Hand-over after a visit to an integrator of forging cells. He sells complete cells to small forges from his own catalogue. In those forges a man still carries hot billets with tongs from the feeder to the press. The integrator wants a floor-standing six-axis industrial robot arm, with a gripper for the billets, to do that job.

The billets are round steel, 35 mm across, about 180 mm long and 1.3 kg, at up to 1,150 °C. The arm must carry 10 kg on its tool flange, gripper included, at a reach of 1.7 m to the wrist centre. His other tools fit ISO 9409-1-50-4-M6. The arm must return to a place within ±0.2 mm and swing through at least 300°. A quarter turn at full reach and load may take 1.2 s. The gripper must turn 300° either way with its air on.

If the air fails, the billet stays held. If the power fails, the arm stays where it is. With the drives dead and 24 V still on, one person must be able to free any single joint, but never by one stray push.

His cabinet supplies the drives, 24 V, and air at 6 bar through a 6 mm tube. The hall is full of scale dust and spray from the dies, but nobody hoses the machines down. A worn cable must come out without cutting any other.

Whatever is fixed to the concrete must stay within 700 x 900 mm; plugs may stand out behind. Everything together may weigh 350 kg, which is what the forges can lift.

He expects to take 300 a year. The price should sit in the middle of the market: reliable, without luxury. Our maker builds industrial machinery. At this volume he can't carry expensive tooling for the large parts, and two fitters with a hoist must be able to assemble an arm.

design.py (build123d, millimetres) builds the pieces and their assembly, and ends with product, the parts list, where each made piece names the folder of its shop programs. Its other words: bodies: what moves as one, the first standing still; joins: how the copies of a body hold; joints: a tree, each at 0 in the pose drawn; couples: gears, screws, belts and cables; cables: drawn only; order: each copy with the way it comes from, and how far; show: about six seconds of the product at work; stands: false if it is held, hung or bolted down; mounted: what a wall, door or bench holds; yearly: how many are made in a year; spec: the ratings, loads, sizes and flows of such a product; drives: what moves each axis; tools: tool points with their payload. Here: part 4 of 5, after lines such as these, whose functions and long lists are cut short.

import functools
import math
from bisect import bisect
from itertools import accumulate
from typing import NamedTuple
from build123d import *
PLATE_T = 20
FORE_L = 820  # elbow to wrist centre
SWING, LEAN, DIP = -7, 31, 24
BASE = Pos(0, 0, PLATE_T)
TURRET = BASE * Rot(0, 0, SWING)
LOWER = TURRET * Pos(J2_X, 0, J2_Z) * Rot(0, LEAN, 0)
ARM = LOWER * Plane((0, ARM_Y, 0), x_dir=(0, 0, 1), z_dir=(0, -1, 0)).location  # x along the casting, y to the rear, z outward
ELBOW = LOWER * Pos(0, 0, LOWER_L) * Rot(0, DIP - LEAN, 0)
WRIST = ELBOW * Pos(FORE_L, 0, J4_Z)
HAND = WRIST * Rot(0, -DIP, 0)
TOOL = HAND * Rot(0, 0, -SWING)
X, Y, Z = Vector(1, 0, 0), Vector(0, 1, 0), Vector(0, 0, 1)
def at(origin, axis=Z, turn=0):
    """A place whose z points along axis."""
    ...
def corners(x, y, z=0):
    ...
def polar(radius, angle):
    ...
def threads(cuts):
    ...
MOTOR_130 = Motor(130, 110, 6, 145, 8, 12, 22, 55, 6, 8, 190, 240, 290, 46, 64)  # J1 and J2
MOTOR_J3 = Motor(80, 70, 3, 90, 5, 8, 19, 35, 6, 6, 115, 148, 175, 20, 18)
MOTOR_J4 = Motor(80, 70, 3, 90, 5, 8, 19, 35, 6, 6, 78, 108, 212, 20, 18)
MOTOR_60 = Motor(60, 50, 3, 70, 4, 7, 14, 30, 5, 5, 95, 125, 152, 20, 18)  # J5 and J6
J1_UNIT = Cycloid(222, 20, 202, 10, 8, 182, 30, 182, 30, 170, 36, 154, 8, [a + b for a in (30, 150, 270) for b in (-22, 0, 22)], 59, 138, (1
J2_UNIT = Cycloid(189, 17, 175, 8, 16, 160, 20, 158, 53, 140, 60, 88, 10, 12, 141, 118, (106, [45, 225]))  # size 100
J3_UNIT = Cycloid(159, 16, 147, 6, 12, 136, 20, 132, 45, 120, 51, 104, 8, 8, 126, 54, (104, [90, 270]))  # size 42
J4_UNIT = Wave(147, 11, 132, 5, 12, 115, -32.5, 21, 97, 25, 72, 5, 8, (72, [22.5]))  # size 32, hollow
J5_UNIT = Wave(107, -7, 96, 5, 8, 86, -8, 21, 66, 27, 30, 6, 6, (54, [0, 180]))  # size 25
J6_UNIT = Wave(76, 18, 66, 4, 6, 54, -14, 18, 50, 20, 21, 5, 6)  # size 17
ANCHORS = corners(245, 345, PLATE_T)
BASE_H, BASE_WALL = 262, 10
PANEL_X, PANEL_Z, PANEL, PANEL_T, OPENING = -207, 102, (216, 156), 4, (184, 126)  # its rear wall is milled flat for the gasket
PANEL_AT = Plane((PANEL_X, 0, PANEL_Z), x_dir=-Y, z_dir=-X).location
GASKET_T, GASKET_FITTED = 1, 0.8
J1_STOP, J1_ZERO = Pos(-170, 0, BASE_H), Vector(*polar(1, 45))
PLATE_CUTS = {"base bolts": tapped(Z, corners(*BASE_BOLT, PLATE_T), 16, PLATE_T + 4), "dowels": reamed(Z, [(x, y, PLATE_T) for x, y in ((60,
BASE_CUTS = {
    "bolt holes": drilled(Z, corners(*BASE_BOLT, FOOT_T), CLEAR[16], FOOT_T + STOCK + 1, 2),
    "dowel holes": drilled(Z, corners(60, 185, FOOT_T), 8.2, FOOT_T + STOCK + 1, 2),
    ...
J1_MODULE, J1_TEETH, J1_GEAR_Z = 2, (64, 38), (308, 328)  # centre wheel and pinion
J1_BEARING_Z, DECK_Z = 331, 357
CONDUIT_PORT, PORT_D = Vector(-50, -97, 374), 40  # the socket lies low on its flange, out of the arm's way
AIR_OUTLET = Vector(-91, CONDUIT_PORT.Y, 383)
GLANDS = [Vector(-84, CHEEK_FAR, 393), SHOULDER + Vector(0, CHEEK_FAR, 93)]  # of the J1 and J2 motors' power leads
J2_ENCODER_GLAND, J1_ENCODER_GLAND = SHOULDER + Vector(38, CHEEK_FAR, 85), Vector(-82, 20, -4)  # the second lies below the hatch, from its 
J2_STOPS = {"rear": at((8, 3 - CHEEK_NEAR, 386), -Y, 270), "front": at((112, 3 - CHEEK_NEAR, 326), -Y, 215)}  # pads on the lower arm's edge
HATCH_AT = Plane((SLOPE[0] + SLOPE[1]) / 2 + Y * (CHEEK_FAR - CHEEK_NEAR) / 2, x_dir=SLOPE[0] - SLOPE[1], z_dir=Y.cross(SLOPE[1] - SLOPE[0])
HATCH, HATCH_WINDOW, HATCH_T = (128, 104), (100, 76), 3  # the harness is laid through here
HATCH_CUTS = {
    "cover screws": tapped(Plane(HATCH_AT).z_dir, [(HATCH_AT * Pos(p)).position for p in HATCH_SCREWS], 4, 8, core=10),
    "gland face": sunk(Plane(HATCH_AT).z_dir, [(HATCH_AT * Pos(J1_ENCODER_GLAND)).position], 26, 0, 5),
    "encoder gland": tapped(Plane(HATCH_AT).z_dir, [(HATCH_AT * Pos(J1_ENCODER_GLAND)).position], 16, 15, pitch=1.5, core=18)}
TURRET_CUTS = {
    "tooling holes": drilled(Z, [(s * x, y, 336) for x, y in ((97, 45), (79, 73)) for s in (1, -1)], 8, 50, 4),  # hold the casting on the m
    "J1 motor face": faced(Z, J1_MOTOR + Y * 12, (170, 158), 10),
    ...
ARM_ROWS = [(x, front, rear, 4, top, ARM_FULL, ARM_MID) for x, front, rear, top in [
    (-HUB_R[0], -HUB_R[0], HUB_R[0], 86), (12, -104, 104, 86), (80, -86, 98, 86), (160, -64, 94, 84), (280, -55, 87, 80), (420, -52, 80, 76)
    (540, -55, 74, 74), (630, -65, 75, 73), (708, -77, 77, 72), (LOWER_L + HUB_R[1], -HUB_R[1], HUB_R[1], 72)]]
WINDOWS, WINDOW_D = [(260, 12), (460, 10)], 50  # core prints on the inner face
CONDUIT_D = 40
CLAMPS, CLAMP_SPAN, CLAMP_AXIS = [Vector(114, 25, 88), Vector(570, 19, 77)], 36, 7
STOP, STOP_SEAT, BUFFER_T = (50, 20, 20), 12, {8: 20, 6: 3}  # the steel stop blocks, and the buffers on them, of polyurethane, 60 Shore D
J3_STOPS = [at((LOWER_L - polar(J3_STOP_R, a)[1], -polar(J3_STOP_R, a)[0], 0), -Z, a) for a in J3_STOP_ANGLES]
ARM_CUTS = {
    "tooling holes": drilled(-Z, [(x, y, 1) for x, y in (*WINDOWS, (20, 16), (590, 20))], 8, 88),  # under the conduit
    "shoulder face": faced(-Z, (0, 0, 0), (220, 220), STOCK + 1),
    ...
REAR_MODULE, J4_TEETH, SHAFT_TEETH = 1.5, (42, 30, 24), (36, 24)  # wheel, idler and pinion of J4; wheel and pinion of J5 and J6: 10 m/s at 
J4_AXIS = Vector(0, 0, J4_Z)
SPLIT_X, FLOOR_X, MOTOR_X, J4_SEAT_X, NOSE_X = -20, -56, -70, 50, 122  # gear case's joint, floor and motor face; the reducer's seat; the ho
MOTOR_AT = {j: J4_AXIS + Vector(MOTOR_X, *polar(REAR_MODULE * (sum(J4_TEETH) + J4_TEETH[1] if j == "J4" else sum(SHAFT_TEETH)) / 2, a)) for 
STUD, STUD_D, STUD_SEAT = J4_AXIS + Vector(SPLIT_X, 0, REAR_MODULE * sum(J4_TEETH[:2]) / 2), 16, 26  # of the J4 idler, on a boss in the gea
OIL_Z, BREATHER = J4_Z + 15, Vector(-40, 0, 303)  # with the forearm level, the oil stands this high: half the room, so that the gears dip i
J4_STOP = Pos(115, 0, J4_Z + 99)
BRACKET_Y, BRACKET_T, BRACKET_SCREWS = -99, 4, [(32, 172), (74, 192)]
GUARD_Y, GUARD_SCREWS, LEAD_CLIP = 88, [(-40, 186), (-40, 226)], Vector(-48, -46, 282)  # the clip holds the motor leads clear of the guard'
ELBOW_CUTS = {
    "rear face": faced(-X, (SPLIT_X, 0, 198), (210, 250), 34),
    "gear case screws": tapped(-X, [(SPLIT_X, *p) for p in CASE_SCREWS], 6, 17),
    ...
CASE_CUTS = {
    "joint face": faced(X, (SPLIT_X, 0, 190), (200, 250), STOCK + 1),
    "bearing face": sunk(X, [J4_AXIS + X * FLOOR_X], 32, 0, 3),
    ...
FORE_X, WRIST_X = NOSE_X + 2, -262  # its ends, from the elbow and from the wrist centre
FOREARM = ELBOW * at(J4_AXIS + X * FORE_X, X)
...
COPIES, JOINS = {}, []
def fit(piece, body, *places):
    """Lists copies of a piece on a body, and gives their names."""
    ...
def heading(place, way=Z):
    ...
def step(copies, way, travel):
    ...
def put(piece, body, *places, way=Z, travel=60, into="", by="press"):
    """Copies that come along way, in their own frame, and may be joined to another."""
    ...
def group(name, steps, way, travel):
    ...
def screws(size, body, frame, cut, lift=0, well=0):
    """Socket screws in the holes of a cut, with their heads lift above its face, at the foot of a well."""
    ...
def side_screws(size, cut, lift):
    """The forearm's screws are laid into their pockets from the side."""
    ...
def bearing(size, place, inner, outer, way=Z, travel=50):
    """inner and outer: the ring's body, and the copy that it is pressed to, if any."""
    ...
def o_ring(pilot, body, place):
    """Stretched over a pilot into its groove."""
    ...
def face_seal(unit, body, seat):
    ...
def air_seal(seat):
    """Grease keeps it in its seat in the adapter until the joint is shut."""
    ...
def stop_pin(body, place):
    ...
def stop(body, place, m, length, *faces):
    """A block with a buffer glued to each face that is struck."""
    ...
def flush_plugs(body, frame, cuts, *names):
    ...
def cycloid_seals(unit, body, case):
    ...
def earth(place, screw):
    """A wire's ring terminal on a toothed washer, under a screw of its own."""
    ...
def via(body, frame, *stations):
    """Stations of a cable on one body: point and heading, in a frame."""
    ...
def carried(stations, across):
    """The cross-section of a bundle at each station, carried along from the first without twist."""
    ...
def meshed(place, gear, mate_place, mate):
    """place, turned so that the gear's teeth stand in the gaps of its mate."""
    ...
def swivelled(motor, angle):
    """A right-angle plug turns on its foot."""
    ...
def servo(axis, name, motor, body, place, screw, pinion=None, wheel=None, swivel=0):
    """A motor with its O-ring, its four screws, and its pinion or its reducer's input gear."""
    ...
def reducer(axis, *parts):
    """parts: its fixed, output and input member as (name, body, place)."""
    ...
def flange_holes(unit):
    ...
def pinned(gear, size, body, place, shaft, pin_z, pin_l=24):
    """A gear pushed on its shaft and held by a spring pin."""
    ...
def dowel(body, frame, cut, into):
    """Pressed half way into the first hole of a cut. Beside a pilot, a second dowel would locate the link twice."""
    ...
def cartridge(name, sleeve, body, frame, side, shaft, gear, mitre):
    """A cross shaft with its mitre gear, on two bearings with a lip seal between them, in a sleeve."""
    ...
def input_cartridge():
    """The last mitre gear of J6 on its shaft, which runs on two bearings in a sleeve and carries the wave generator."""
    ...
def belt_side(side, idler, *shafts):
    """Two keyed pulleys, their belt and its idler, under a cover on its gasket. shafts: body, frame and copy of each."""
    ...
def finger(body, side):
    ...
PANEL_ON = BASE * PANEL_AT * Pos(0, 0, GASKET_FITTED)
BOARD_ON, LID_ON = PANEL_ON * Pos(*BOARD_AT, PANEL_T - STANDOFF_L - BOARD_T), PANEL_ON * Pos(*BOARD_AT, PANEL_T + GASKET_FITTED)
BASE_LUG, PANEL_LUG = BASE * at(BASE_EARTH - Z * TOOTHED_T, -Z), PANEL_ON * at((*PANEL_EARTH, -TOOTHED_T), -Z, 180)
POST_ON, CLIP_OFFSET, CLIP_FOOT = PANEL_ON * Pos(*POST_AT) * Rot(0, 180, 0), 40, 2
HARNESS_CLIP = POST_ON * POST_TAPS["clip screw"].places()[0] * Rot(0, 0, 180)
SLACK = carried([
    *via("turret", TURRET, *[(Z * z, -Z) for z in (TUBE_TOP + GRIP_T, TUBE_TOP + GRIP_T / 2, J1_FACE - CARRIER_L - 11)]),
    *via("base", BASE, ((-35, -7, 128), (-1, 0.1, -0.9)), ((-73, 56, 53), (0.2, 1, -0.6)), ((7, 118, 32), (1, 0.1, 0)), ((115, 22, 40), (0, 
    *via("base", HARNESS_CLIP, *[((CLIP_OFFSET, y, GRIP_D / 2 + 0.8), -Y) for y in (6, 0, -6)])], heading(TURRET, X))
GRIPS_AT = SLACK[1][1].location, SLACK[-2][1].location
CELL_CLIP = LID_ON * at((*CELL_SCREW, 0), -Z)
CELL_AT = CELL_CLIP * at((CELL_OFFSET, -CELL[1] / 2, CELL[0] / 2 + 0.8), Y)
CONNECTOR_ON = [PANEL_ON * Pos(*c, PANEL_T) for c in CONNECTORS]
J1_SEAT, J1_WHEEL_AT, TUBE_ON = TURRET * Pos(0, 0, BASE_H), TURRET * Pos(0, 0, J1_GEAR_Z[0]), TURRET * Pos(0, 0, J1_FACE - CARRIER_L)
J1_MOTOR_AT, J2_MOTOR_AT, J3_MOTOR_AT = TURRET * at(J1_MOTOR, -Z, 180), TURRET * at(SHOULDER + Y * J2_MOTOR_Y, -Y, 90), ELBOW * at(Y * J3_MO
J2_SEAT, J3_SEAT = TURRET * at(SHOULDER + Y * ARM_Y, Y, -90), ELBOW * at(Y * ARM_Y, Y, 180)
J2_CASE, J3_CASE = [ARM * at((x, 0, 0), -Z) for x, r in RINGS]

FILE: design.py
J4_SEAT, J4_WHEEL_AT, HUB_AT, SEAL_AT, TUBE_AT, J6_WHEEL_AT, SHAFT_AT = [ELBOW * at(J4_AXIS + X * x, X) for x in (J4_SEAT_X, J4_WHEEL_X, HUB_X, NOSE_X - 13, TUBE_X, J6_WHEEL_X, SHAFT_X)]
REAR_MOTOR_AT = {j: ELBOW * at(spot, X, 180 if j == "J4" else -90) for j, spot in MOTOR_AT.items()}
STUD_AT = ELBOW * at(STUD, X)
J4_IDLER_AT = meshed(STUD_AT * Pos(0, 0, J4_IDLER_Z), J4_IDLER, J4_WHEEL_AT, J4_WHEEL)
NECK_AT, APEX = WRIST * at(X * WRIST_X, X), WRIST * at(X * CROSS_X, -X)
J5_SEAT, J6_SEAT, FLANGE_AT = WRIST * at(Y * SIDE_Y, -Y), HAND * at(Z * MOUTH_Z, -Z), TOOL * at(Z * (MOUTH_Z - J6_UNIT.face), -Z)
JUNCTION_AT = BRACKET_AT * JUNCTION_ON * Pos(0, 0, BRACKET_T)
FITTING_AT, JUNCTION_TOP = JUNCTION_AT * at(JUNCTION_IN, -X, 180), JUNCTION_AT * Pos(0, 0, JUNCTION_H)
SOCKETS_AT = {axis: JUNCTION_AT * at(spot, -X) for axis, spot in SOCKETS.items()}
LEAD_CLIP_AT, GUARD_CLIP_AT = ELBOW * Pos(LEAD_CLIP) * Rot(0, 0, LEAD_CLIP_TURN), ELBOW * at(GUARD_CLIP, X, 180)
PORT_AT, OTHER_SIDE = TURRET * at(CONDUIT_PORT, -Y), HAND_DOWN * Rot(0, 0, 180)
UNION_AT = J6_SEAT * Pos(0, 0, J6_UNIT.face)
UNION_PORT_AT = UNION_AT * UNION_CUTS["port"].places()[0]
CLIP_SCREW, CLIP_SPACER, HOSE_FOOT = 2, (7, 4.3, 0, 8), 1.6  # the far cover's middle screw carries the air tube's last clip on a spacer
SPACER_AT = WRIST * at(Y * SIDE_Y, Y) * Pos(*COVER_SCREWS[CLIP_SCREW], COVER_GAP + COVER_SEAT)
WRIST_CLIP_AT = SPACER_AT * Pos(0, 0, CLIP_SPACER[3]) * Rot(0, 0, -90)
KEYS_AT = [TUBE_AT * key_seat(TUBE_D, 5, z) for z in TUBE_KEYS]
SHAFT_TURNS = {"J5 cross shaft": 216, "J5 input": 7.5, "J6 cross shaft": 81, "J6 pivot shaft": 28.5, "J6 input": -1.5}  # as each stands with its mitre gear and its pulley in mesh
J5_INPUT_AT, J6_INPUT_AT = J5_SEAT * Rot(0, 0, -SHAFT_TURNS["J5 input"]), J6_SEAT * Rot(0, 0, SHAFT_TURNS["J6 input"])
CROSS_AT, J5_OUTPUT_AT = WRIST * Pos(CROSS_X, 0, 0), HAND * at(Y * SIDE_Y, -Y)
LOAD_RING_AT = J5_OUTPUT_AT * Pos(0, 0, J5_UNIT.face + TILT_WALL)
J3_SWIVEL, J4_SWIVEL = 45, 45
HOOD_GLANDS = [place * entry["entry"].places()[0] for place, entry in zip(CONNECTOR_ON, HOOD_ENTRIES)]
FORWARD, ACROSS = heading(ELBOW, X), heading(ELBOW, Y)

# The elbow's gears and the J4 reducer run in a bath of 0.8 l of gear oil ISO VG 68, under a breather. All other gear rooms run in semi-fluid reducer grease, NLGI 00,
# which is pumped from inlet to outlet; a tenth is then let out again, as room for it to warm.
# Screws are grade 12.9 and go in with threadlocker, plugs and fittings with thread sealant, and gear room joints that have no O-ring with flange sealant
ORDER = [
    *put("Floor plate", "base", Location()),
    *put("Dowel 8x32", "base", *PLATE_CUTS["dowels"].places(2 - PLATE_T), into="Floor plate-1"),
    *group("foot", [
        *put("Base", "base", BASE), *earth(BASE_LUG, "M4x8"), *flush_plugs("base", BASE, BASE_CUTS, "J1 grease outlet"),
        *group("J1 reducer", [
            {"put": reducer("J1", ("case", "base", BASE * Pos(0, 0, BASE_H)), ("carrier", "turret", J1_SEAT), ("input", "J1 input", J1_SEAT))},
            *cycloid_seals(J1_UNIT, "base", J1_SEAT), *dowel("turret", J1_SEAT, carrier_cuts(J1_UNIT)["dowels"], "J1 reducer carrier-1"),
            *put("Cable tube", "turret", TUBE_ON, way=-Z, travel=140), *screws("M4x10", "turret", TUBE_ON, CABLE_TUBE_CUTS["screw holes"]),
            *put("Tube bush", "turret", TUBE_ON * Pos(0, 0, CABLE_TUBE.start), way=-Z, travel=25, into="Cable tube-1"),
            *put("J1 wheel", "J1 input", J1_WHEEL_AT), *screws("M5x25", "J1 input", J1_WHEEL_AT, J1_WHEEL.cuts["screw heads"], -6),
            *bearing(61812, TURRET * Pos(0, 0, J1_BEARING_Z), ["J1 input", "J1 wheel-1"], ["turret"])], Z, 90),
        *face_seal(J1_UNIT, "turret", J1_SEAT),
        *screws("M10x35", "base", BASE * Pos(0, 0, BASE_H), flange_holes(J1_UNIT)),
        *stop_pin("base", BASE * J1_STOP),
        *group("turret", [
            *put("Turret", "turret", TURRET), *put("Harness grip", "turret", GRIPS_AT[0], travel=100, into="Turret-1"),
            *put("Lip seal 50x72", "turret", TURRET * at(Z * (J1_BEARING_Z + 19), -Z), travel=100, into="Turret-1")], Z, 110),
        *screws("M8x100", "turret", TURRET, TURRET_CUTS["J1 carrier screws"], CARRIER_L)], Z, 60),
    *put("Washer M16", "base", *[BASE * p for p in BASE_CUTS["bolt holes"].places()], travel=20), *screws("M16x45", "base", BASE, BASE_CUTS["bolt holes"], 3),
    *put("Anchor", "base", *[Pos(p) for p in ANCHORS]),
    *servo("J1", "Main motor", MOTOR_130, "turret", J1_MOTOR_AT, "M8x25", J1_PINION, (J1_WHEEL_AT, J1_WHEEL)),
    *put("Screw plug", "turret", TURRET * TURRET_CUTS["J1 grease inlet"].places()[0], travel=15),
    *put("Cable gland", "turret", *[TURRET * p for p in TURRET_CUTS["glands"].places()], travel=15),
    *[s for cut in (HATCH_CUTS["encoder gland"], TURRET_CUTS["J2 encoder gland"]) for s in put("Encoder gland", "turret", TURRET * cut.places()[0], travel=15)],
    *put("Conduit fitting", "turret", PORT_AT, travel=20), *screws("M5x12", "turret", TURRET, TURRET_CUTS["port screws"], 5),
    *put("Air bulkhead", "turret", TURRET * at(AIR_OUTLET, -Y, 30), travel=25),
    *put("Hatch gasket", "turret", TURRET * HATCH_AT, travel=20), *put("Hatch cover", "turret", TURRET * HATCH_AT * Pos(0, 0, GASKET_FITTED), travel=20),
    *screws("M4x10", "turret", TURRET, HATCH_CUTS["cover screws"], GASKET_FITTED + HATCH_T),
    *[s for place in J2_STOPS.values() for s in stop_pin("turret", TURRET * place)], *flush_plugs("turret", TURRET, TURRET_CUTS, "J2 grease inlet"),
    *group("lower arm", [
        *put("Lower arm", "lower arm", ARM), *flush_plugs("lower arm", ARM, ARM_CUTS, "J2 grease outlet", "J3 grease outlet"),
        *group("J2 reducer", [
            {"put": reducer("J2", ("case", "lower arm", J2_CASE), ("carrier", "turret", J2_SEAT))},
            *cycloid_seals(J2_UNIT, "lower arm", J2_CASE), *dowel("turret", J2_SEAT, carrier_cuts(J2_UNIT)["dowels"], "J2 reducer carrier-1")], ACROSS, 40),
        *screws("M8x30", "lower arm", J2_CASE, flange_holes(J2_UNIT)),
        *group("J3 reducer", [
            {"put": reducer("J3", ("case", "lower arm", J3_CASE), ("carrier", "elbow", J3_SEAT))},
            *cycloid_seals(J3_UNIT, "lower arm", J3_CASE), *dowel("elbow", J3_SEAT, carrier_cuts(J3_UNIT)["dowels"], "J3 reducer carrier-1")], ACROSS, 40),
        *screws("M6x30", "lower arm", J3_CASE, flange_holes(J3_UNIT)),
        *face_seal(J2_UNIT, "turret", J2_SEAT), *face_seal(J3_UNIT, "elbow", J3_SEAT),
        *put("Window plug", "lower arm", *[ARM * at((x, y, ARM_ROWS[0][3]), -Z) for x, y in WINDOWS], travel=20),
        *put("Dowel 8x32", "lower arm", *[ARM * place for place in ARM_CUTS["stop dowels"].places(-16)], into="Lower arm-1"),
        *[s for place, end in zip(J3_STOPS, (X, -X)) for s in stop("lower arm", ARM * place, 8, 25, at(end * STOP[0] / 2 + Z * STOP[2] / 2, end))]], -ACROSS, 200),
    *screws("M10x45", "turret", TURRET, TURRET_CUTS["J2 carrier screws"]),
    *servo("J2", "Main motor", MOTOR_130, "turret", J2_MOTOR_AT, "M8x25", wheel=J2_SEAT),
    *put("Elbow housing", "elbow", ELBOW, way=Y, travel=120), *put("Washer M8", "elbow", *[ELBOW * p for p in ELBOW_CUTS["J3 carrier screws"].places()]),
    *screws("M8x50", "elbow", ELBOW, ELBOW_CUTS["J3 carrier screws"], 1.6),
    *servo("J3", "J3 motor", MOTOR_J3, "elbow", J3_MOTOR_AT, "M5x20", wheel=J3_SEAT, swivel=J3_SWIVEL), *flush_plugs("elbow", ELBOW, ELBOW_CUTS, "J3 grease inlet"),
    *group("J4 reducer", [
        {"put": reducer("J4", ("housing", "elbow", J4_SEAT), ("output", "forearm", J4_SEAT), ("input", "J4 input", J4_SEAT))},
        *o_ring(J4_UNIT.case, "elbow", J4_SEAT * Pos(0, 0, -6)), *dowel("forearm", J4_SEAT, output_cuts(J4_UNIT)["dowels"], "J4 reducer output-1")], FORWARD, 130),
    *screws("M5x20", "elbow", J4_SEAT, flange_holes(J4_UNIT)),
    *put("J4 wheel", "J4 input", J4_WHEEL_AT, way=-Z), *screws("M4x16", "J4 input", J4_WHEEL_AT, J4_WHEEL.cuts["screw holes"]),
    *put("Lip seal 140x160", "elbow", SEAL_AT * at(Z * 13, -Z), way=-Z, travel=30, into="Elbow housing-1"),
    *group("J4 hub", [
        *put("J4 hub", "forearm", HUB_AT), *dowel("forearm", HUB_AT, HUB_CUTS["forearm dowel"], "J4 hub-1"),
        *bearing(6805, HUB_AT * Pos(0, 0, HUB_BEARING), ["drive tube"], ["forearm", "J4 hub-1"], travel=60),
        *put("Lip seal 25x40", "forearm", HUB_AT * at(Z * (HUB_SEAL + 7), -Z), way=-Z, into="J4 hub-1")], FORWARD, 70),
    *screws("M5x30", "forearm", HUB_AT, HUB_CUTS["output screws"]),
    *put("Forearm", "forearm", FOREARM, travel=30), *side_screws("M8x90", FORE_CUTS["hub screws"], 115),
    *group("wrist", [
        *put("Wrist fork", "forearm", WRIST), *dowel("forearm", WRIST, FORK_CUTS["forearm dowel"], "Wrist fork-1"),
        *group("long shafts", [
            *put("Drive tube", "drive tube", TUBE_AT),
            *put("Steady bush", "drive tube", TUBE_AT * Pos(0, 0, DRIVE_TUBE_L / 2), travel=DRIVE_TUBE_L / 2 + 20, into="Drive tube-1", by="glue"),  # keeps the drive shaft from whirling
            *put("Lip seal 12x16", "drive tube", TUBE_AT * at(Z * (NEEDLE[1] + 1 + TUBE_SEAL), -Z), travel=20, into="Drive tube-1"),
            *bearing("12x16", TUBE_AT * Pos(0, 0, 0.5), ["drive shaft"], ["drive tube", "Drive tube-1"], -Z, 20),
            *bearing("12x16", TUBE_AT * Pos(0, 0, DRIVE_TUBE_L - NEEDLE[1] - 0.5), ["drive shaft"], ["drive tube", "Drive tube-1"], Z, 20),
            *put("Circlip shaft 25", "drive tube", NECK_AT * Pos(0, 0, NECK_BEARING - 1.2)),
            *group("neck sleeve", [
                *put("Neck sleeve", "forearm", NECK_AT), *put("Neck shim", "forearm", NECK_AT * Pos(0, 0, -MESH_SHIM), travel=90), *o_ring(NECK_SLEEVE_D, "forearm", NECK_AT * Pos(0, 0, NECK_O_RING)),
                *bearing(6005, NECK_AT * Pos(0, 0, NECK_BEARING), ["drive tube"], ["forearm"], travel=30),
                *put("Circlip bore 47", "forearm", NECK_AT * Pos(0, 0, NECK_BEARING + 12), travel=20)], FORWARD, 120),
            *put("Lip seal 25x40", "forearm", NECK_AT * Pos(0, 0, NECK_SLEEVE.start), way=-Z, travel=FORE_L + WRIST_X - TUBE_X + 10, into="Neck sleeve-1"),
            *put("Key 5x14", "drive tube", KEYS_AT[1], travel=10, into="Drive tube-1"),
            *put("Tube mitre gear", "drive tube", APEX, way=-Z, travel=40), *put("Set screw M5x6", "drive tube", APEX * MITRE_TUBE_CUTS["set screw"].places(0.5)[0], travel=10),
            *group("drive shaft", [
                *put("Drive shaft", "drive shaft", SHAFT_AT),
                *pinned("Small mitre gear", -Z, "drive shaft", APEX, "Drive shaft-1", MITRE_SMALL.pin),
                *put("Shim ring", "drive shaft", APEX * Pos(0, 0, MITRE_SMALL.back), travel=DRIVE_SHAFT_L),
                *put("Thrust washer", "drive shaft", APEX * Pos(0, 0, MITRE_SMALL.back + SHIM_T), travel=DRIVE_SHAFT_L)], FORWARD, DRIVE_SHAFT_L + 20)], -FORWARD, 140),
        *screws("M4x16", "forearm", NECK_AT, NECK_SLEEVE_CUTS["screw holes"]),
        *cartridge("J5 cross shaft", "Cross sleeve", "forearm", CROSS_AT, Y, "J5 cross shaft", "Large mitre gear", MITRE_LARGE),
        *screws("M4x16", "forearm", WRIST, FORK_CUTS["far sleeve screws"], TILT_Y + SLEEVE_L - SIDE_Y),
        *cartridge("J6 cross shaft", "Cross sleeve", "forearm", CROSS_AT, -Y, "J6 cross shaft", "Small mitre gear", MITRE_SMALL),
        *screws("M4x16", "forearm", WRIST, FORK_CUTS["near sleeve screws"], TILT_Y + SLEEVE_L - SIDE_Y),
        *group("tilt housing", [*put("Tilt housing", "wrist", HAND), *flush_plugs("wrist", HAND, TILT_CUTS, "grease inlet", "grease outlet")], -Z, 140),
        *group("J5 reducer", [
            {"put": reducer("J5", ("housing", "forearm", J5_SEAT), ("output", "wrist", J5_OUTPUT_AT), ("input", "J5 input", J5_INPUT_AT))},
            *o_ring(J5_UNIT.case, "forearm", J5_SEAT * Pos(0, 0, 6)), *dowel("wrist", J5_OUTPUT_AT, output_cuts(J5_UNIT)["dowels"], "J5 reducer output-1")], ACROSS, 60),
        *screws("M5x16", "forearm", J5_SEAT, flange_holes(J5_UNIT)),
        *put("Load ring", "wrist", LOAD_RING_AT, travel=120), *screws("M6x25", "wrist", J5_OUTPUT_AT, output_cuts(J5_UNIT)["screws"], TILT_WALL + LOAD_RING[2], 90),
        *cartridge("J6 pivot shaft", "Trunnion", "wrist", HAND, -Y, "J6 cross shaft", "Small mitre gear", MITRE_SMALL),
        *screws("M4x35", "wrist", HAND, TILT_CUTS["trunnion screws"], TRUNNION_SEAT),
        *input_cartridge(),
        *group("J6 reducer", [
            {"put": reducer("J6", ("housing", "wrist", J6_SEAT), ("output", "hand", TOOL * at(Z * MOUTH_Z, -Z)))},
            *o_ring(J6_UNIT.case, "wrist", J6_SEAT * Pos(0, 0, -6))], -Z, 60),
        *screws("M4x25", "wrist", J6_SEAT, flange_holes(J6_UNIT), -4.5),
        *belt_side(Y, "J5 idler", ("J5 cross shaft", CROSS_AT, "J5 cross shaft-1"), ("J5 input", WRIST, "J5 reducer input-1")),
        *belt_side(-Y, "J6 idler", ("J6 cross shaft", CROSS_AT, "J6 cross shaft-1"), ("J6 pivot shaft", HAND, "J6 cross shaft-2")),
        *[s for port in ("inlet", "outlet") for s in put("Screw plug", "forearm", WRIST * FORK_CUTS[f"grease {port}"].places()[0], travel=15)]], FORWARD, 660),
    *side_screws("M6x55", FORE_CUTS["wrist screws"], 75),
    *put("Key 5x14", "drive tube", KEYS_AT[0], travel=10, into="Drive tube-1"),
    *put("J5 wheel", "drive tube", TUBE_AT, way=-Z, travel=70), *put("Set screw M5x6", "drive tube", TUBE_AT * J5_WHEEL.cuts["set screw"].places(-0.5)[0], travel=10),
    *put("Thrust washer", "drive shaft", TUBE_AT * Pos(0, 0, -THRUST_T), way=-Z, travel=50),
    *put("Shim ring", "drive shaft", TUBE_AT * Pos(0, 0, -THRUST_T - SHIM_T), way=-Z, travel=50),
    *pinned("J6 wheel", -Z, "drive shaft", J6_WHEEL_AT, "Drive shaft-1", J6_WHEEL_PIN),
    *put("Dowel 6x16", "elbow", *[ELBOW * p for p in ELBOW_CUTS["gear case dowels"].places(-8)], travel=20, into="Elbow housing-1"),
    *group("gear case", [
        *put("Gear case", "elbow", ELBOW), *bearing(6001, SHAFT_AT, ["drive shaft"], ["elbow", "Gear case-1"], travel=60),
        *put("Idler stud", "elbow", STUD_AT, travel=35, into="Gear case-1"),
        *group("J4 idler", [
            *put("J4 idler", "J4 idler", J4_IDLER_AT),
            *[s for z, way in ((0, -Z), (J4_IDLER_L - 8, Z)) for s in bearing(6001, J4_IDLER_AT * Pos(0, 0, z), ["elbow"], ["J4 idler", "J4 idler-1"], way, 15)]], FORWARD, 30),
        *put("Circlip shaft 12", "elbow", STUD_AT * Pos(0, 0, J4_IDLER_Z + J4_IDLER_L), travel=10)], -FORWARD, 70),
    *screws("M6x55", "elbow", ELBOW, CASE_CUTS["screw heads"], -10),
    *servo("J5", "Wrist motor", MOTOR_60, "elbow", REAR_MOTOR_AT["J5"], "M4x16", J5_PINION, (TUBE_AT, J5_WHEEL), 180),
    *servo("J6", "Wrist motor", MOTOR_60, "elbow", REAR_MOTOR_AT["J6"], "M4x16", J6_PINION, (J6_WHEEL_AT, J6_WHEEL), 180),
    *servo("J4", "J4 motor", MOTOR_J4, "elbow", REAR_MOTOR_AT["J4"], "M5x16", J4_PINION, (J4_IDLER_AT, J4_IDLER), J4_SWIVEL),
    *put("Screw plug", "elbow", ELBOW * CASE_CUTS["oil drain"].places()[0], travel=15), *flush_plugs("elbow", ELBOW, ELBOW_CUTS, "oil level"),
    *put("Breather", "elbow", ELBOW * Pos(BREATHER), travel=15),
    *stop("elbow", ELBOW * J4_STOP, 6, 20, *[at(Vector((STOP[0] - NOSE_L) / 2 - 1, 0, STOP[2] / 2) + side * NOSE_W / 2, side) for side in (Y, -Y)]),

    *group("guard", [
        *put("Motor guard", "elbow", ELBOW), *put("Small grommet", "elbow", ELBOW * Pos(GUARD_HOLE), travel=10),
        *put("Edge trim", "elbow", ELBOW * Pos(GUARD_X[2], -GUARD_Y - SHEET_T / 2, GUARD_Z[2]), travel=15, into="Motor guard-1", by="clamp"),
        *put("Screw M5x10", "elbow", GUARD_CLIP_AT * at(-Z * SHEET_T, -Z), travel=15), *put("Guard clip", "elbow", GUARD_CLIP_AT, travel=15),
        *put("Nut M5", "elbow", GUARD_CLIP_AT * Pos(0, 0, CLIP_FOOT), travel=10)], -FORWARD, 280),
    *[s for cut in (CASE_CUTS["near guard screws"], CASE_CUTS["far guard screws"]) for s in  # the washers earth the guard, on bare metal
      put("Toothed washer M5", "elbow", *[ELBOW * p for p in cut.places(SHEET_T)], travel=10) + screws("M5x10", "elbow", ELBOW, cut, SHEET_T + TOOTHED_T)],
    *put("Lead clip", "elbow", LEAD_CLIP_AT, travel=20), *put("Screw M5x10", "elbow", LEAD_CLIP_AT * Pos(0, 0, CLIP_FOOT), travel=20),
    *put("Conduit bracket", "elbow", BRACKET_AT, travel=20), *screws("M6x12", "elbow", ELBOW, ELBOW_CUTS["bracket screws"], BRACKET_T),
    *put("Junction box", "elbow", JUNCTION_AT, travel=50), *screws("M5x8", "elbow", JUNCTION_AT, JUNCTION_CUTS["floor screws"], well=JUNCTION_H),
    *put("Air elbow", "elbow", JUNCTION_AT * Pos(*BRACKET_AIR), travel=JUNCTION_H + 25), *put("Conduit elbow", "elbow", FITTING_AT, travel=20),
    *put("Lead socket", "elbow", *SOCKETS_AT.values(), travel=15), *put("Lead plug", "elbow", *SOCKETS_AT.values(), travel=15),
    *put("Junction gasket", "elbow", JUNCTION_TOP, travel=20), *put("Junction lid", "elbow", JUNCTION_TOP * Pos(0, 0, GASKET_FITTED), travel=20),
    *screws("M4x10", "elbow", JUNCTION_AT, JUNCTION_CUTS["lid screws"], GASKET_FITTED + LID_T),
    *put("Conduit clamp", "lower arm", *[ARM * Pos(c) for c in CLAMPS], travel=20), *screws("M6x16", "lower arm", ARM, ARM_CUTS["clamp screws"], CLAMP_FOOT),
    *put("Hose clip", "forearm", *[FOREARM * p for p in FORE_CUTS["clip screws"].places()], travel=20), *screws("M5x8", "forearm", FOREARM, FORE_CUTS["clip screws"], HOSE_FOOT),
    *put("Panel gasket", "base", BASE * PANEL_AT, travel=20),
    *group("panel", [
        *put("Connector panel", "base", PANEL_ON),
        *put("Standoff", "base", *[PANEL_ON * at(p, -Z) for p in PANEL_CUTS["standoff holes"].spots], way=-Z, travel=35, into="Connector panel-1"),  # self-clinching
        *earth(PANEL_LUG, "M4x5"), *put("Air bulkhead", "base", PANEL_ON * PANEL_CUTS["air inlet"].places()[0], travel=25),
        *put("Harness post", "base", POST_ON), *screws("M5x12", "base", PANEL_ON, PANEL_CUTS["post screws"]),
        *put("Harness clip", "base", HARNESS_CLIP, travel=20), *put("Screw M6x12", "base", HARNESS_CLIP * Pos(0, 0, CLIP_FOOT), travel=20),
        *put("Harness grip", "base", GRIPS_AT[1], way=-Z, travel=20, into="Harness clip-1", by="clamp"),
        *group("board", [
            *put("Brake release board", "base", BOARD_ON),
            *put("Release button", "base", *[BOARD_ON * Pos(*p, BOARD_T) for p in BUTTONS], travel=10, into="Brake release board-1", by="solder")], heading(BOARD_ON, -Z), 50),
        *put("Screw M3x8", "base", *[BOARD_ON * at(p, -Z) for p in corners(*BOARD_HOLES)], travel=12),
        *[s for place, hood in zip(CONNECTOR_ON, ("Power hood", "Signal hood")) for s in step(fit("Connector housing", "base", place) + fit(hood, "base", place), heading(place), 30)],
        *screws("M4x8", "base", PANEL_ON, PANEL_CUTS["connector screws"], 4, 110),
        *[s for place in HOOD_GLANDS for s in put("Hood gland", "base", place, travel=15)]], heading(PANEL_ON), 150),
    *screws("M5x12", "base", BASE, BASE_CUTS["panel screws"], GASKET_FITTED + PANEL_T),
    *group("service lid", [
        *put("Service lid", "base", LID_ON), *put("Lid gasket", "base", LID_ON * Pos(0, 0, -GASKET_T), way=-Z, travel=20, into="Service lid-1", by="glue"),
        *put("Cell clip", "base", CELL_CLIP, travel=20), *put("Screw M3x5", "base", CELL_CLIP * Pos(0, 0, CELL_FOOT), travel=20),
        *put("Lithium cell", "base", CELL_AT, into="Cell clip-1", by="clamp")], heading(LID_ON), 30),
    *put("Thumb screw", "base", *[PANEL_ON * p for p in PANEL_CUTS["lid screws"].places(GASKET_FITTED + LID_T)], travel=12),
    *put("Rating plate", "base", BASE * RATING_AT, travel=10, into="Base-1", by="glue"),
    *put("Tool flange", "hand", FLANGE_AT, travel=20), *screws("M5x12", "hand", FLANGE_AT, FLANGE_CUTS["output screws"]),
    *put("Dowel 6x16", "hand", FLANGE_AT * FLANGE_CUTS["tool dowel"].places(-8)[0], travel=20, into="Tool flange-1"),
    *group("air union", [  # its bore and seals are greased
        *put("Air union", "wrist", UNION_AT), *put("Stay pin", "wrist", UNION_AT * UNION_CUTS["stay pin"].places(-STAY_DEPTH)[0], travel=15, into="Air union-1"),
        *[{"put": fit("X-ring", "wrist", UNION_AT * Pos(0, 0, z)), "in_place": "opened"} for z in X_RINGS_Z],
        *put("Air fitting", "wrist", UNION_PORT_AT, travel=12)], heading(UNION_AT), 60),
    *group("adapter", [*put("Gripper adapter", "hand", HAND_DOWN), *air_seal(ADAPTER_BACK_CUTS["flange seal"]), *air_seal(ADAPTER_CUTS["gripper seal"])], heading(HAND_DOWN), 20),
    *screws("M6x16", "hand", HAND_DOWN, ADAPTER_CUTS["screw heads"], ADAPTER_SEAT - ADAPTER[2]),
    *step(fit("Gripper body", "hand", HAND_DOWN) + fit("Master jaw", "near jaw", HAND_DOWN) + fit("Master jaw", "far jaw", OTHER_SIDE), -Z, 30),
    *screws("M6x30", "hand", HAND_DOWN, ADAPTER_CUTS["gripper screws"], 20),
    *[s for ports in ("port threads", "air port") for s in put("Port plug", "hand", *[HAND_DOWN * p for p in GRIPPER_CUTS[ports].places()], travel=10)],
    *finger("near jaw", HAND_DOWN), *finger("far jaw", OTHER_SIDE),
    *put("Billet", "hand", HAND_DOWN * at((BILLET_X[0], 0, BILLET_Z), X), travel=80),
]


# ---------------------------------------------------------------- joints and gearing
def hinge(name, on, moves, place, way=Z, span=None):
    return {"name": name, "type": "hinge", "on": on, "moves": moves, "at": place.position, "axis": heading(place, way), **({"range": span} if span else {})}


def from_pose(low, high, pose):
    return [low - pose, high - pose]


def geared(follows, drive, ratio, *between, **more):
    return {"follows": follows, "drive": drive, "ratio": ratio, "between": list(between), **more}


def drive(axis, motor, copy, rated, peak, speed, **more):
    return {"joint": axis, "by": [f"{motor} stator-{copy}", f"{motor} rotor-{copy}"], "rated": rated, "peak": peak, "speed": speed, "brake": True, **more}


JOINTS = [
    hinge("J1", "base", "turret", TURRET, Z, from_pose(-170, 170, SWING)),
    hinge("J2", "turret", "lower arm", LOWER, Y, from_pose(-65, 140, LEAN)),
    hinge("J3", "lower arm", "elbow", ELBOW, Y, from_pose(-155, 65, DIP - LEAN)),
    hinge("J4", "elbow", "forearm", J4_SEAT, Z, [-170, 170]),
    hinge("J5", "forearm", "wrist", WRIST, Y, from_pose(-125, 125, 90 - DIP)),
    hinge("J6", "wrist", "hand", FLANGE_AT, Z, [-360, 360]),
    *[{"name": jaw, "type": "slide", "on": "hand", "moves": jaw, "at": (side * Pos(0, 0, GRIPPER_Z[2])).position, "axis": heading(side, Y), "range": [0, STROKE]} for jaw, side in (("near jaw", HAND_DOWN), ("far jaw", OTHER_SIDE))],  # 0 is shut on the billet; empty, they close 4 mm further
    *[hinge(idler, "forearm", idler, WRIST * at(side * SIDE_Y, side) * Pos(IDLER)) for idler, side in (("J5 idler", Y), ("J6 idler", -Y))],
    *[hinge(body, on, body, place, way) for body, on, place, way in [
        ("J1 input", "turret", J1_WHEEL_AT, Z), ("J1 rotor", "turret", J1_MOTOR_AT, -Z), ("J2 rotor", "turret", J2_SEAT, Z), ("J3 rotor", "elbow", J3_SEAT, Z),
        ("J4 input", "elbow", J4_SEAT, Z), ("J4 idler", "elbow", STUD_AT, Z), *[(f"{j} rotor", "elbow", place, Z) for j, place in REAR_MOTOR_AT.items()],
        ("J5 input", "forearm", J5_SEAT, -Z), ("J5 cross shaft", "forearm", CROSS_AT, Y), ("drive tube", "forearm", NECK_AT, Z),
        ("J6 input", "wrist", J6_SEAT, Z), ("J6 pivot shaft", "wrist", HAND, -Y), ("J6 cross shaft", "forearm", CROSS_AT, -Y), ("drive shaft", "forearm", NECK_AT, Z)]],
]
# The wrist is coupled: the J5 motor also turns with J4, the J6 motor with J4 and J5, and the controller makes up for it. A couple names one driver
COUPLES = [
    geared("J1 input", "J1", -J1_UNIT.ratio - 1, "J1 reducer input-1", "J1 reducer carrier-1", unit=True),
    geared("J1 rotor", "J1 input", -J1_TEETH[0] / J1_TEETH[1], "J1 pinion-1", "J1 wheel-1"),
    geared("J2 rotor", "J2", 1 - J2_UNIT.ratio, "J2 reducer input-1", "J2 reducer case-1", unit=True),
    geared("J3 rotor", "J3", J3_UNIT.ratio - 1, "J3 reducer input-1", "J3 reducer carrier-1", unit=True),
    geared("J4 input", "J4", -J4_UNIT.ratio, "J4 reducer input-1", "J4 reducer output-1", unit=True),
    geared("J4 idler", "J4 input", -J4_TEETH[0] / J4_TEETH[1], "J4 idler-1", "J4 wheel-1"),
    geared("J4 rotor", "J4 idler", -J4_TEETH[1] / J4_TEETH[2], "J4 pinion-1", "J4 idler-1"),
    geared("J5 input", "J5", -J5_UNIT.ratio, "J5 reducer input-1", "J5 reducer output-1", unit=True),
    {"follows": "J5 cross shaft", "drive": "J5 input", "between": ["Pulley-1", "Pulley-2"], "belt": "Belt-1"},
    {"follows": "J5 idler", "drive": "J5 input", "between": ["Bearing 3202 outer-1", "Pulley-2"], "belt": "Belt-1", "crossed": True},
    geared("drive tube", "J5 cross shaft", 1, "Tube mitre gear-1", "Large mitre gear-1"),
    geared("J5 rotor", "drive tube", -SHAFT_TEETH[0] / SHAFT_TEETH[1], "J5 pinion-1", "J5 wheel-1"),
    geared("J6 input", "J6", -J6_UNIT.ratio, "J6 reducer input-1", "J6 reducer output-1", unit=True),
    geared("J6 pivot shaft", "J6 input", -1, "Small mitre gear-3", "Small mitre gear-4"),
    {"follows": "J6 cross shaft", "drive": "J6 pivot shaft", "between": ["Pulley-3", "Pulley-4"], "belt": "Belt-2"},
    {"follows": "J6 idler", "drive": "J6 pivot shaft", "between": ["Bearing 3202 outer-2", "Pulley-4"], "belt": "Belt-2", "crossed": True},
    geared("drive shaft", "J6 cross shaft", 1, "Small mitre gear-1", "Small mitre gear-2"),
    geared("J6 rotor", "drive shaft", -SHAFT_TEETH[0] / SHAFT_TEETH[1], "J6 pinion-1", "J6 wheel-1"),
    geared("far jaw", "near jaw", 1, "Master jaw-2", "Master jaw-1", unit=True),
]
DRIVES = [
    drive("J1", "Main motor", 1, 490, 1225, 170), drive("J2", "Main motor", 2, 1000, 1900, 150), drive("J3", "J3 motor", 1, 320, 800, 170),
    drive("J4", "J4 motor", 1, 76, 216, 360), drive("J5", "Wrist motor", 1, 51, 127, 360, **{"with": "J4"}), drive("J6", "Wrist motor", 2, 21, 44, 430, **{"with": "J5"}),  # J6 turns with J4 too
    {"joint": "near jaw", "by": ["Gripper body-1", "Master jaw-1"], "rated": 900, "peak": 1200, "speed": 80},  # both jaws together
]


# ---------------------------------------------------------------- harness
def cable(d, *runs, finish="black rubber"):
    return {"d": d, "finish": finish, "through": [station for run in runs for station in run]}


def plug_end(body, place, motor, k=0):
    return via(body, place, (plug_mouths(motor)[k][0], -Z))


def strand(bundle, u, v):
    """One line of a bundle, at u, v in its cross-section."""
    return [[body, plane.from_local_coords((u, v, 0)), plane.z_dir] for body, plane in bundle]


def up_the_tube(start, line, *bows):
    """From the back of the panel, through the clip, round the slack turn and up the J1 tube."""
    return via("base", PANEL_ON, (start, -Z), *bows) + [[body, point, -way] for body, point, way in strand(SLACK, *GRIP_HOLES[line])[::-1]]


CONDUIT = [  # its centre line, from the turret's fitting to the junction box's
    *via("turret", TURRET, (CONDUIT_PORT - Y * 8, -Y), ((-48, -205, 340), (0.2, -0.9, -0.9)), ((22, -271, 281), (1, -0.2, 0.2))),
    *via("lower arm", ARM, ((-100, 10, 140), (1, 0.05, -0.3)), *[(c + Vector(x, 0, CLAMP_AXIS), X) for c in CLAMPS for x in (-CLAMP_W / 2, CLAMP_W / 2)], ((653, 62, 100), (0.5, 1, 0.25))),
    *via("elbow", ELBOW, ((-142, -215, 10), (-0.4, 0, 0.9)), ((-92, -212, 148), (1, 0.1, 0.6))),
    *via("elbow", FITTING_AT * FITTING_MOUTH, (Z * 24, -Z), (Z * 0, -Z))]
UPPER_LEADS = carried([*CONDUIT, *via("elbow", JUNCTION_AT, (JUNCTION_IN - X * 8, X), (JUNCTION_IN + X * JUNCTION_ROOM[0], X))], heading(TURRET, X))
HYBRID_PINS = {"J3": (-6, 22), "J4": (7, 22), "J5": (8, -6), "J6": (8, 8)}


def trunk(axis, across, up, bow, turn):
    """One of the four leads that run from the base through the conduit to a socket."""
    lead = up_the_tube(POWER_PINS + Vector(HYBRID_PINS[axis]), axis) + via("turret", TURRET, bow) + strand(UPPER_LEADS, across * HYBRID_D / 2, up * HYBRID_D / 2)
    return cable(HYBRID_D, lead, via("elbow", JUNCTION_AT, turn, (SOCKETS[axis] + X * SOCKET_BACK, -X)))


def motor_lead(axis, across, up, bow, *rest):
    """From its plug on the junction box, over the guard's edge and through the clip on the gear case."""
    size, offset = LEAD_CLIP_SIZE
    held = via("elbow", LEAD_CLIP_AT, ((offset + across * HYBRID_D / 2, 0, size / 2 + 0.8 + up * HYBRID_D / 2), -Y))
    return cable(HYBRID_D, via("elbow", SOCKETS_AT[axis], (Z * PLUG_L, Z)), via("elbow", ELBOW, bow), held, *rest)


def down_the_guard(angle, bow):
    """Over the J4 motor's plug and through the clip on the guard's back wall."""
    size, offset = GUARD_CLIP_SIZE
    u, v = polar((size - HYBRID_D) / 2, angle)
    return via("elbow", ELBOW, bow) + via("elbow", GUARD_CLIP_AT, ((offset + u, 0, size / 2 + 0.8 + v), Y))


def to_lug(place):
    return via("base", place, ((11.8, 0, 2), -X))


def from_cabinet(d, mouth, *floor):
    return cable(d, via("base", Location(), *floor), via("base", mouth, ((0, 0, 0), -Z)))


POWER_PINS, SIGNAL_PINS = [Vector(*c, PANEL_T - 12) for c in CONNECTORS]
# Supply, all from the controller's cabinet, whose two-channel stop circuit cuts the drives and drops the brakes:
#   motor rails: 3 x 230 V from six servo drives, by the power cable and connector; J1 and J2 14 A rated, 28 A peak, on the 40 A contacts; J3 5 A, 15 A; J4 4.4 A, 13 A; J5 and J6 2.6 A, 8 A
#   brake rail: 24 V, 3.2 A for all six, one output of the cabinet each, by the signal cable, the brake release board and each motor's power lead
#   release rail: 24 V, 3.2 A from the cabinet's supply, by the signal cable; it frees a brake only while the lid is off and both that brake's button and the enable button are held
#   encoder rail: 5 V, 0.2 A each from its drive, by the signal cable
#   backup rail: 3.6 V from the lithium cell, through the board's resistor and diode to its 12-pole header; one pair joins each encoder lead behind the signal connector, and keeps the turns counted
#   J1 and J2 have a power lead and an encoder lead, each in a gland of its own; J3 to J6 one hybrid lead each, whose screened encoder cores branch to the signal connector,
#   up to a socket in the junction box, and from there a short lead with a plug at each end. Every lead ends in the base in crimp contacts that are released from their insert,
#   so that a worn one is drawn out upward and its spare drawn in with its plug on
#   earth: from the power connector to the base and to the panel, each on a screw of its own, and by a core of each power lead to its motor and the link that carries it
#   air: 0.6 MPa from the cabinet's valve, by 6 mm tube through three bulkhead fittings to the air union, and on through flange and adapter to the gripper, which closes by spring
#   the air tube crosses J5 in a free bow of 250 mm, from the clip on the far wrist cover to the union; no tube crosses J6
CABLES = [
    from_cabinet(18, HOOD_GLANDS[0] * Pos(0, 0, HOOD_GLAND_L), ((-700, -150, 9), X), ((-545, -110, 37), (1, 0.2, 0.45))),
    from_cabinet(16, HOOD_GLANDS[1] * Pos(0, 0, HOOD_GLAND_L), ((-700, -80, 8), X), ((-355, -20, 11), (1, 0.1, 0))),
    from_cabinet(6, PANEL_ON * Pos(*AIR_INLET, PANEL_T + 10), ((-700, -40, 3), X), ((-400, 45, 26), (1, 0.1, 0.15))),
    cable(6, via("base", PANEL_ON, (SIGNAL_PINS + Vector(10, 25, 0), -Z), ((0, 35, -50), -X)), via("base", BOARD_ON, ((*BOARD_PLUGS[0], -1.4), Z))),
    cable(6, via("base", BOARD_ON, ((*BOARD_PLUGS[1], -1.4), -Z)), via("base", PANEL_ON, ((4, -17, -60), (1, -0.2, -0.3)), ((44, -22, -49), (1, 0, 0.8)), (POWER_PINS - Y * 24, Z))),
    cable(4, via("base", BOARD_ON, ((*BACKUP_PLUG, -6), -Z)), via("base", PANEL_ON, ((-16, -30, -56), (1, 0.5, 0)), (SIGNAL_PINS + Vector(-8, -20, 0), Z))),
    *[cable(3, via("base", PANEL_ON, (SIGNAL_PINS + Vector(pins) - Y * 10, -Z)), up_the_tube(POWER_PINS, axis)[1:2]) for axis, pins in HYBRID_PINS.items()],
    cable(3.4, via("base", PANEL_ON, (POWER_PINS + Vector(12, -17, 0), -Z)), via("base", BASE, ((-150, -80, 74), (0.6, 0.1, -0.8)), ((-122, -58, 26), (0.2, 0.3, -1))), to_lug(BASE_LUG), finish="#8fc21e plastic"),
    cable(3.4, via("base", PANEL_ON, (POWER_PINS + Vector(12, -24, 0), -Z), ((68, -34, -32), (-0.7, -0.7, 0)), ((55, -50, -14), Z)), to_lug(PANEL_LUG), finish="#8fc21e plastic"),
    *[cable(1.2, via("base", CELL_AT, end), via("base", BOARD_ON, *slack, ((CELL_PLUG[0] + pin, CELL_PLUG[1], 6), -Z)), finish=finish) for end, slack, pin, finish in [  # long enough to lay the lid aside
        ((Z * CELL[1], Z), [((20, -36, 17), X), ((26, 0, 15), Y), ((0, 36, 15), -X), ((-24, 0, 15), -Y), ((-12, -31, 14), X)], -1.25, "red plastic"),
        (((0, 0, 0), -Z), [((0, 33, 18), -X), ((-22, 0, 18), -Y), ((-10, -36, 17), X)], 1.25, "black plastic")]],
    cable(POWER_D, up_the_tube(POWER_PINS + Vector(-8, 7, 0), "J1"), via("turret", TURRET, ((-15, -36, 432), (-1, -0.5, 0.2)), ((-66, -37, 419), (-1, 0.6, -0.7)), (GLANDS[0] - Y * 11, Y), (GLANDS[0] + Y * 30, Y), ((-99, 102, 412), (-0.7, 0.7, 1))), plug_end("turret", J1_MOTOR_AT, MOTOR_130)),
    cable(ENCODER_D, up_the_tube(SIGNAL_PINS + Vector(0, 4, 0), "J1 encoder"), via("turret", TURRET, ((-30, 5, 404), (-1, -0.6, 0.8))), via("turret", TURRET * HATCH_AT, (J1_ENCODER_GLAND - Z * 9, Z), (J1_ENCODER_GLAND + Z * 24, Z)), plug_end("turret", J1_MOTOR_AT, MOTOR_130, 1)),
    cable(POWER_D, up_the_tube(POWER_PINS + Vector(-8, -9, 0), "J2"), via("turret", TURRET, ((44, -17, 471), (0.3, 0, 1)), ((108, -22, 536), (1, 0, 0.3)), ((137, -10, 542), (1, 1, 0.2)), (GLANDS[1] - Y * 11, Y), (GLANDS[1] + Y * 30, Y)), plug_end("turret", J2_MOTOR_AT, MOTOR_130)),
    cable(ENCODER_D, up_the_tube(SIGNAL_PINS + Vector(0, -12, 0), "J2 encoder"), via("turret", TURRET, ((56, -17, 463), (0.3, -0.2, 1)), ((151, -23, 534), (1, 0.1, 0)), (J2_ENCODER_GLAND - Y * 11, Y), (J2_ENCODER_GLAND + Y * 24, Y), ((192, 190, 545), Y)), plug_end("turret", J2_MOTOR_AT, MOTOR_130, 1)),
    cable(CONDUIT_D, CONDUIT, finish="black plastic"),

    cable(AIR_D, up_the_tube(Vector(*AIR_INLET, PANEL_T - 10), "air", ((-37, -47, -54), (1, 0.5, -0.8)), ((33, -20, -69), (0.8, 0.8, -1))), via("turret", TURRET, ((-38, -27, 419), (-1, -0.3, 0)), (AIR_OUTLET + Y * (BULKHEAD_L + 2), -Y), (AIR_OUTLET - Y * 18, -Y), ((-70, -222, 345), (0.3, -1, -0.9)), ((18, -297, 278), (1, -0.1, 0.2))),
          via("lower arm", ARM, ((-100, 24, 160), (1, 0.1, -0.4)), ((20, 48, 106), (1, 0, -0.3)), *[(c + Vector(x, 20, -5), X) for c in CLAMPS for x in (-CLAMP_W / 2, CLAMP_W / 2)], ((636, 78, 84), (0.7, 0.7, 0.1))),
          via("elbow", ELBOW, ((-142, -190, 6), (-0.35, 0, 1)), ((-100, -188, 152), (0.8, 0.2, 0.7))), via("elbow", JUNCTION_AT, (JUNCTION_AIR - X * 60, (1, 0.1, -0.1)), (JUNCTION_AIR - X * 24, X), (JUNCTION_AIR + X * 22, X)), finish="white plastic"),
    trunk("J4", -1, -1, ((-32, -20, 396), (-0.7, -1, 0.4)), ((48, 27, 31), (0, 1, -0.1))), trunk("J3", -1, 1, ((-36, -30, 411), (-0.5, -1, 0.1)), ((48, 29, 49), (0, 1, 0.1))),
    trunk("J6", 1, -1, ((-24, -28, 390), (-0.7, -1, 0.5)), ((38, 18, 24), Y)), trunk("J5", 1, 1, ((-24, -36, 403), (-0.8, -1, 0.3)), ((37, 22, 40), (0, 1, 0.6))),
    motor_lead("J4", -1, -1, ((-21, -101, 282), (-0.7, 1, 0.6)), plug_end("elbow", REAR_MOTOR_AT["J4"] * swivelled(MOTOR_J4, J4_SWIVEL), MOTOR_J4)),
    motor_lead("J6", 1, -1, ((-23, -114, 272), (-0.8, 0.7, 1)), down_the_guard(30, ((-157, -80, 281), (-1, 0.1, -0.3))),
               via("elbow", ELBOW, ((-253, -57, 138), (1, 0.3, -0.9))), plug_end("elbow", REAR_MOTOR_AT["J6"] * swivelled(MOTOR_60, 180), MOTOR_60)),
    motor_lead("J5", 1, 1, ((-28, -128, 278), (-0.5, 0.9, 1)), down_the_guard(270, ((-160, -68, 293), (-1, -0.1, -0.2))),
               via("elbow", ELBOW, ((-254, -3, 126), (0.5, 1, -0.3))), plug_end("elbow", REAR_MOTOR_AT["J5"] * swivelled(MOTOR_60, 180), MOTOR_60)),
    motor_lead("J3", -1, 1, ((-24, -110, 289), (-0.3, 1, 0.7)), down_the_guard(150, ((-160, -55, 287), (-1, -0.1, -0.3))),
               via("elbow", ELBOW, ((-236, -31, 136), (1, 0.8, -0.3)), ((-141, 2, 154), (1, 0, -0.3)), (GUARD_HOLE, -Z), ((-94, 10, 68), (0.5, 0.7, -1))), plug_end("elbow", J3_MOTOR_AT * swivelled(MOTOR_J3, J3_SWIVEL), MOTOR_J3)),
    cable(6, via("elbow", JUNCTION_AT, ((*BRACKET_AIR, -8), -Z), ((*BRACKET_AIR, -BULKHEAD_L - 2), -Z)), via("elbow", ELBOW, ((114, 50, 296), (0.1, 1, -0.5)), ((140, 150, 170), (0.5, 0, -1))),
          via("forearm", FOREARM, *[(spot + Vector(3.8, HOSE_OFFSET, z), Z) for spot in HOSE_CLIPS for z in (-6, 6)], ((85, 10, 440), (0.35, 0, 1))),
          via("forearm", WRIST_CLIP_AT, *[((HOSE_OFFSET, y, AIR_D / 2 + 0.8), Y) for y in (-100, -6, 6)]), via("forearm", WRIST, ((0, 130, 0), (0.8, 0.4, -0.4)), ((45, 139, -59), (0.3, -0.4, -0.9))),
          via("wrist", UNION_PORT_AT, (Z * AIR_FITTING[3], -Z), (Z * 3, -Z))),
]


# ---------------------------------------------------------------- the list of pieces
ORANGE, BLACK, STEEL = "#f29a0c paint", "#17181b paint", "bright steel"


def made(finish, material, *pieces):
    return {piece: {"folder": piece.lower().replace(" ", "_"), "material": material, "finish": finish} for piece in pieces}


def bought(name, material, finish, grams, cuts={}, **more):
    return {"bought": name, "material": material, "finish": finish, "grams": grams, **({"threads": threads(cuts)} if threads(cuts) else {}), **more}


def stud(d, pitch, length):
    return [{"male": True, "d": d, "pitch": pitch, "from": [0, 0, 0], "to": [0, 0, -length]}]


def servo_parts(piece, name, motor, grams, cap=BLACK):
    name = f"AC servo motor {name}, with shaft oil seal, 24 V brake for its rated torque and absolute encoder"
    parts = [("stator", "steel", BLACK, 0.58, {}), ("rotor", "steel", STEEL, 0.21, rotor_cuts(motor)), ("brake", "steel", BLACK, 0.15, {}), ("encoder", "aluminium", cap, 0.045, {}), ("plug", "zinc", "black plastic", 0.015, {})]
    return {f"{piece} {part}": bought(name, material, finish, round(grams * share), cuts) for part, material, finish, share, cuts in parts}


def reducer_parts(axis, name, *parts):
    return {f"{axis} reducer {part}": bought(name, "alloy steel 42CrMo4", "blackened steel", grams, cuts) for part, grams, cuts in parts}


GRIPPER, CONNECTOR = "pneumatic gripper cylinder, parallel, rack and pinion, 2 x 16 mm stroke, 900 N, closed by spring, steel slides 84 long for 200 Nm a jaw, air ports in side and base", "rectangular connector size 10B, with hood and locking levers; power insert 400 V, 6 x 40 A, 12 x 10 A and earth; signal insert 42 x 10 A"
LEAD_CONNECTOR = "hybrid connector M17 with crimp contacts, 4 for 630 V 14 A and 8 for signals, IP67"
PIECES = {
    **made("zinc steel", "mild steel S235", "Floor plate"),
    **made(BLACK, "ductile iron", "Base"), **made(ORANGE, "ductile iron", "Turret"),
    **made(ORANGE, "aluminium A356", "Lower arm", "Elbow housing", "Gear case", "Forearm", "Wrist fork", "Wrist cover", "Tilt housing"),  # solution treated and aged to T6 by the foundry
    **made("blackened steel", "alloy steel 42CrMo4", *[f"{axis} {gear}" for axis in ("J1", "J4", "J5", "J6") for gear in ("wheel", "pinion")], "J4 idler"),
    **made(STEEL, "hardened shaft steel", "Drive tube", "Drive shaft"),
    **made(STEEL, "steel C45", "Cable tube", "J5 cross shaft", "J6 cross shaft", "J6 input shaft", "Trunnion", "Idler post", "Idler stud"), **made("steel", "stainless steel 304", *SHIMS),
    **made("aluminium", "aluminium 6061-T6", "Neck sleeve", "Cross sleeve", "Input sleeve", "Gripper adapter"), **made(STEEL, "structural steel S355", "Load ring"),
    **made("dark grey anodised aluminium", "aluminium 7075-T6", "J4 hub"), **made("aluminium", "aluminium 5052-H32", "Rating plate"),
    **made("blackened steel", "alloy steel 42CrMo4", "Tool flange", "Finger"),
    **made("brass", "steel C45", "Stop block", "J4 stop block"),
    **made("zinc steel", "alloy steel 42CrMo4", "Stop pin", "J2 stop pin"), **made("black plastic", "TPU", "Pin sleeve", "J3 buffer", "J4 buffer"),
    **made(ORANGE, "steel DC01", "Hatch cover"), **made("aluminium", "aluminium 6061-T6", "Harness post"), **made("black anodised aluminium", "aluminium 6061-T6", "Junction box"),
    **made(BLACK, "steel DC01", "Service lid", "Junction lid", "Motor guard"), **made(BLACK, "mild steel S235", "Connector panel"), **made(BLACK, "structural steel S355", "Conduit bracket"),
    **made("black rubber", "rubber NBR", "Panel gasket", "Lid gasket", "Junction gasket", "Hatch gasket", "Harness grip"), **made("black plastic", "PA6-GF30", "Conduit clamp"),
    **made("black rubber", "foam", "Cover gasket"),  # soft closed-cell NBR sponge, self-adhesive on one side
    **made(BLACK, "bronze CuSn12", "Air union"), **made("steel", "stainless steel 304", "Jaw"), **made("green", "FR4", "Brake release board"),
    **servo_parts("Main motor", "130 frame, 230 V 3 kW, 9.5 Nm, 5000 rpm", MOTOR_130, 13500), **servo_parts("J3 motor", "80 frame, 230 V 1 kW, 3.2 Nm, 5000 rpm", MOTOR_J3, 4200),
    **servo_parts("J4 motor", "80 frame, 230 V 750 W, 2.4 Nm, 6000 rpm", MOTOR_J4, 3400, "#d8402c plastic"), **servo_parts("Wrist motor", "60 frame, 230 V 400 W, 1.3 Nm, 6000 rpm", MOTOR_60, 1800),
    **reducer_parts("J1", "hollow cycloidal reducer size 35, 59:1, 785 Nm, main bearing for 2850 Nm", ("case", 4800, {}), ("carrier", 12400, carrier_cuts(J1_UNIT)), ("input", 2800, J1_INPUT_CUTS)),
    **reducer_parts("J2", "cycloidal reducer size 100, 141:1, 1000 Nm", ("case", 4400, {}), ("carrier", 8600, carrier_cuts(J2_UNIT)), ("input", 500, {})),
    **reducer_parts("J3", "cycloidal reducer size 42, 126:1, 412 Nm", ("case", 2000, {}), ("carrier", 4000, carrier_cuts(J3_UNIT)), ("input", 300, {})),
    **reducer_parts("J4", "hollow strain wave reducer size 32, 50:1, 76 Nm", ("housing", 3060, {}), ("output", 900, output_cuts(J4_UNIT)), ("input", 400, J4_INPUT_CUTS)),
    **reducer_parts("J5", "sealed strain wave reducer size 25 with input shaft, 50:1, 51 Nm", ("housing", 860, {}), ("output", 580, output_cuts(J5_UNIT)), ("input", 30, J5_INPUT_CUTS)),
    **reducer_parts("J6", "strain wave reducer size 17, 50:1, 21 Nm, wave generator with keyed bore 10", ("housing", 440, {}), ("output", 230, output_cuts(J6_UNIT)), ("input", 40, {})),
    "Tube mitre gear": bought("mitre gear m2, 25 teeth, bore 25 with keyway, hardened", "steel C45", STEEL, 210, MITRE_TUBE_CUTS),
    "Large mitre gear": bought("mitre gear m2, 25 teeth, bore 12, hardened", "steel C45", STEEL, 150),
    "Small mitre gear": bought("mitre gear m1.5, 20 teeth, bore 12, hardened", "steel C45", STEEL, 48),
    "Pulley": bought("timing pulley HTD 5M, 24 teeth, for 15 mm, bore 10 with keyway and counterbore", "steel C45", "blackened steel", 132),
    "Belt": bought("timing belt HTD 390-5M-15", "rubber", "black rubber", 22, flexible=True),
    "Pulley washer": bought("fender washer 4.3 x 15 x 1.25", "steel", "zinc steel", 1.6), "Shim ring": bought("shim ring DIN 988 12 x 18 x 0.5", "steel", STEEL, 0.6),
    **{f"Bearing 6001-2RS {ring}": bought("deep groove ball bearing 6001-2RS, 12 x 28 x 8", "bearing steel 100Cr6", STEEL, grams) for ring, grams in (("inner", 7), ("outer", 15))},
    **{f"Bearing {size} {ring}": {"bought": f"BEARING {size}"} for size in (6001, 6005, 6805) for ring in ("inner", "outer")},
    **{f"Bearing 61812 {ring}": bought("deep groove ball bearing 61812-2RS C3, 60 x 78 x 10", "bearing steel 100Cr6", STEEL, grams) for ring, grams in (("inner", 36), ("outer", 68))},
    **{f"Bearing 3202 {ring}": bought("double row ball bearing 3202-2RS, 15 x 35 x 15.9", "bearing steel 100Cr6", STEEL, grams) for ring, grams in (("inner", 21), ("outer", 45))},
    "Steady bush": bought("sintered bronze bush 12 x 15 x 20", "sintered bronze", "bronze", 8),
    **{f"Bearing 12x16 {ring}": bought("needle roller bearing with drawn cup, 12 x 16 x 10", "bearing steel 100Cr6", STEEL, 2.3) for ring in ("inner", "outer")},
    "Thrust washer": bought("thrust washer 12 x 24 x 2", "sintered bronze", "bronze", 5),
    **{f"Lip seal {d}x{outer}": bought(f"rotary shaft seal {d} x {outer} x {w}, type A, {kind}", "rubber", "black rubber", grams) for d, outer, w, kind, grams in ((12, 16, 3, "fkm", 1), (12, 22, 7, "fkm", 4), (25, 40, 7, "fkm", 12), (50, 72, 8, "nbr", 34), (140, 160, 13, "nbr", 120))},
    **{f"Circlip {kind} {d}": bought(f"circlip DIN {471 + (kind == 'bore')} for a {kind} of {d}", "spring steel", "blackened steel", grams, flexible=True) for kind, d, grams in (("bore", 47, 6), ("shaft", 12, 0.5), ("shaft", 25, 1.9))},
    **{f"Spring pin 3x{n}": bought(f"slotted spring pin ISO 8752 3 x {n}, heavy duty, 6.32 kN", "spring steel", "blackened steel", n / 30, flexible=True) for n in (24, 30)},
    **{f"Large washer M{m}": bought(f"washer DIN 440 M{m}, {size[0]} x {size[2]}", "steel", "zinc steel", round(size[0] ** 2 * size[2] / 180, 1)) for m, size in LARGE_WASHER.items()},
    **{piece: {"bought": piece.replace("Screw", "ISO4762"), "finish": "blackened steel"} for piece in COPIES if piece.startswith("Screw M")},
    **{piece: {"bought": piece.replace("O-ring", "ORING")} for piece in COPIES if piece.startswith("O-ring")},
    **{piece: {"bought": piece.replace("Dowel", "ISO2338")} for piece in COPIES if piece.startswith("Dowel")},
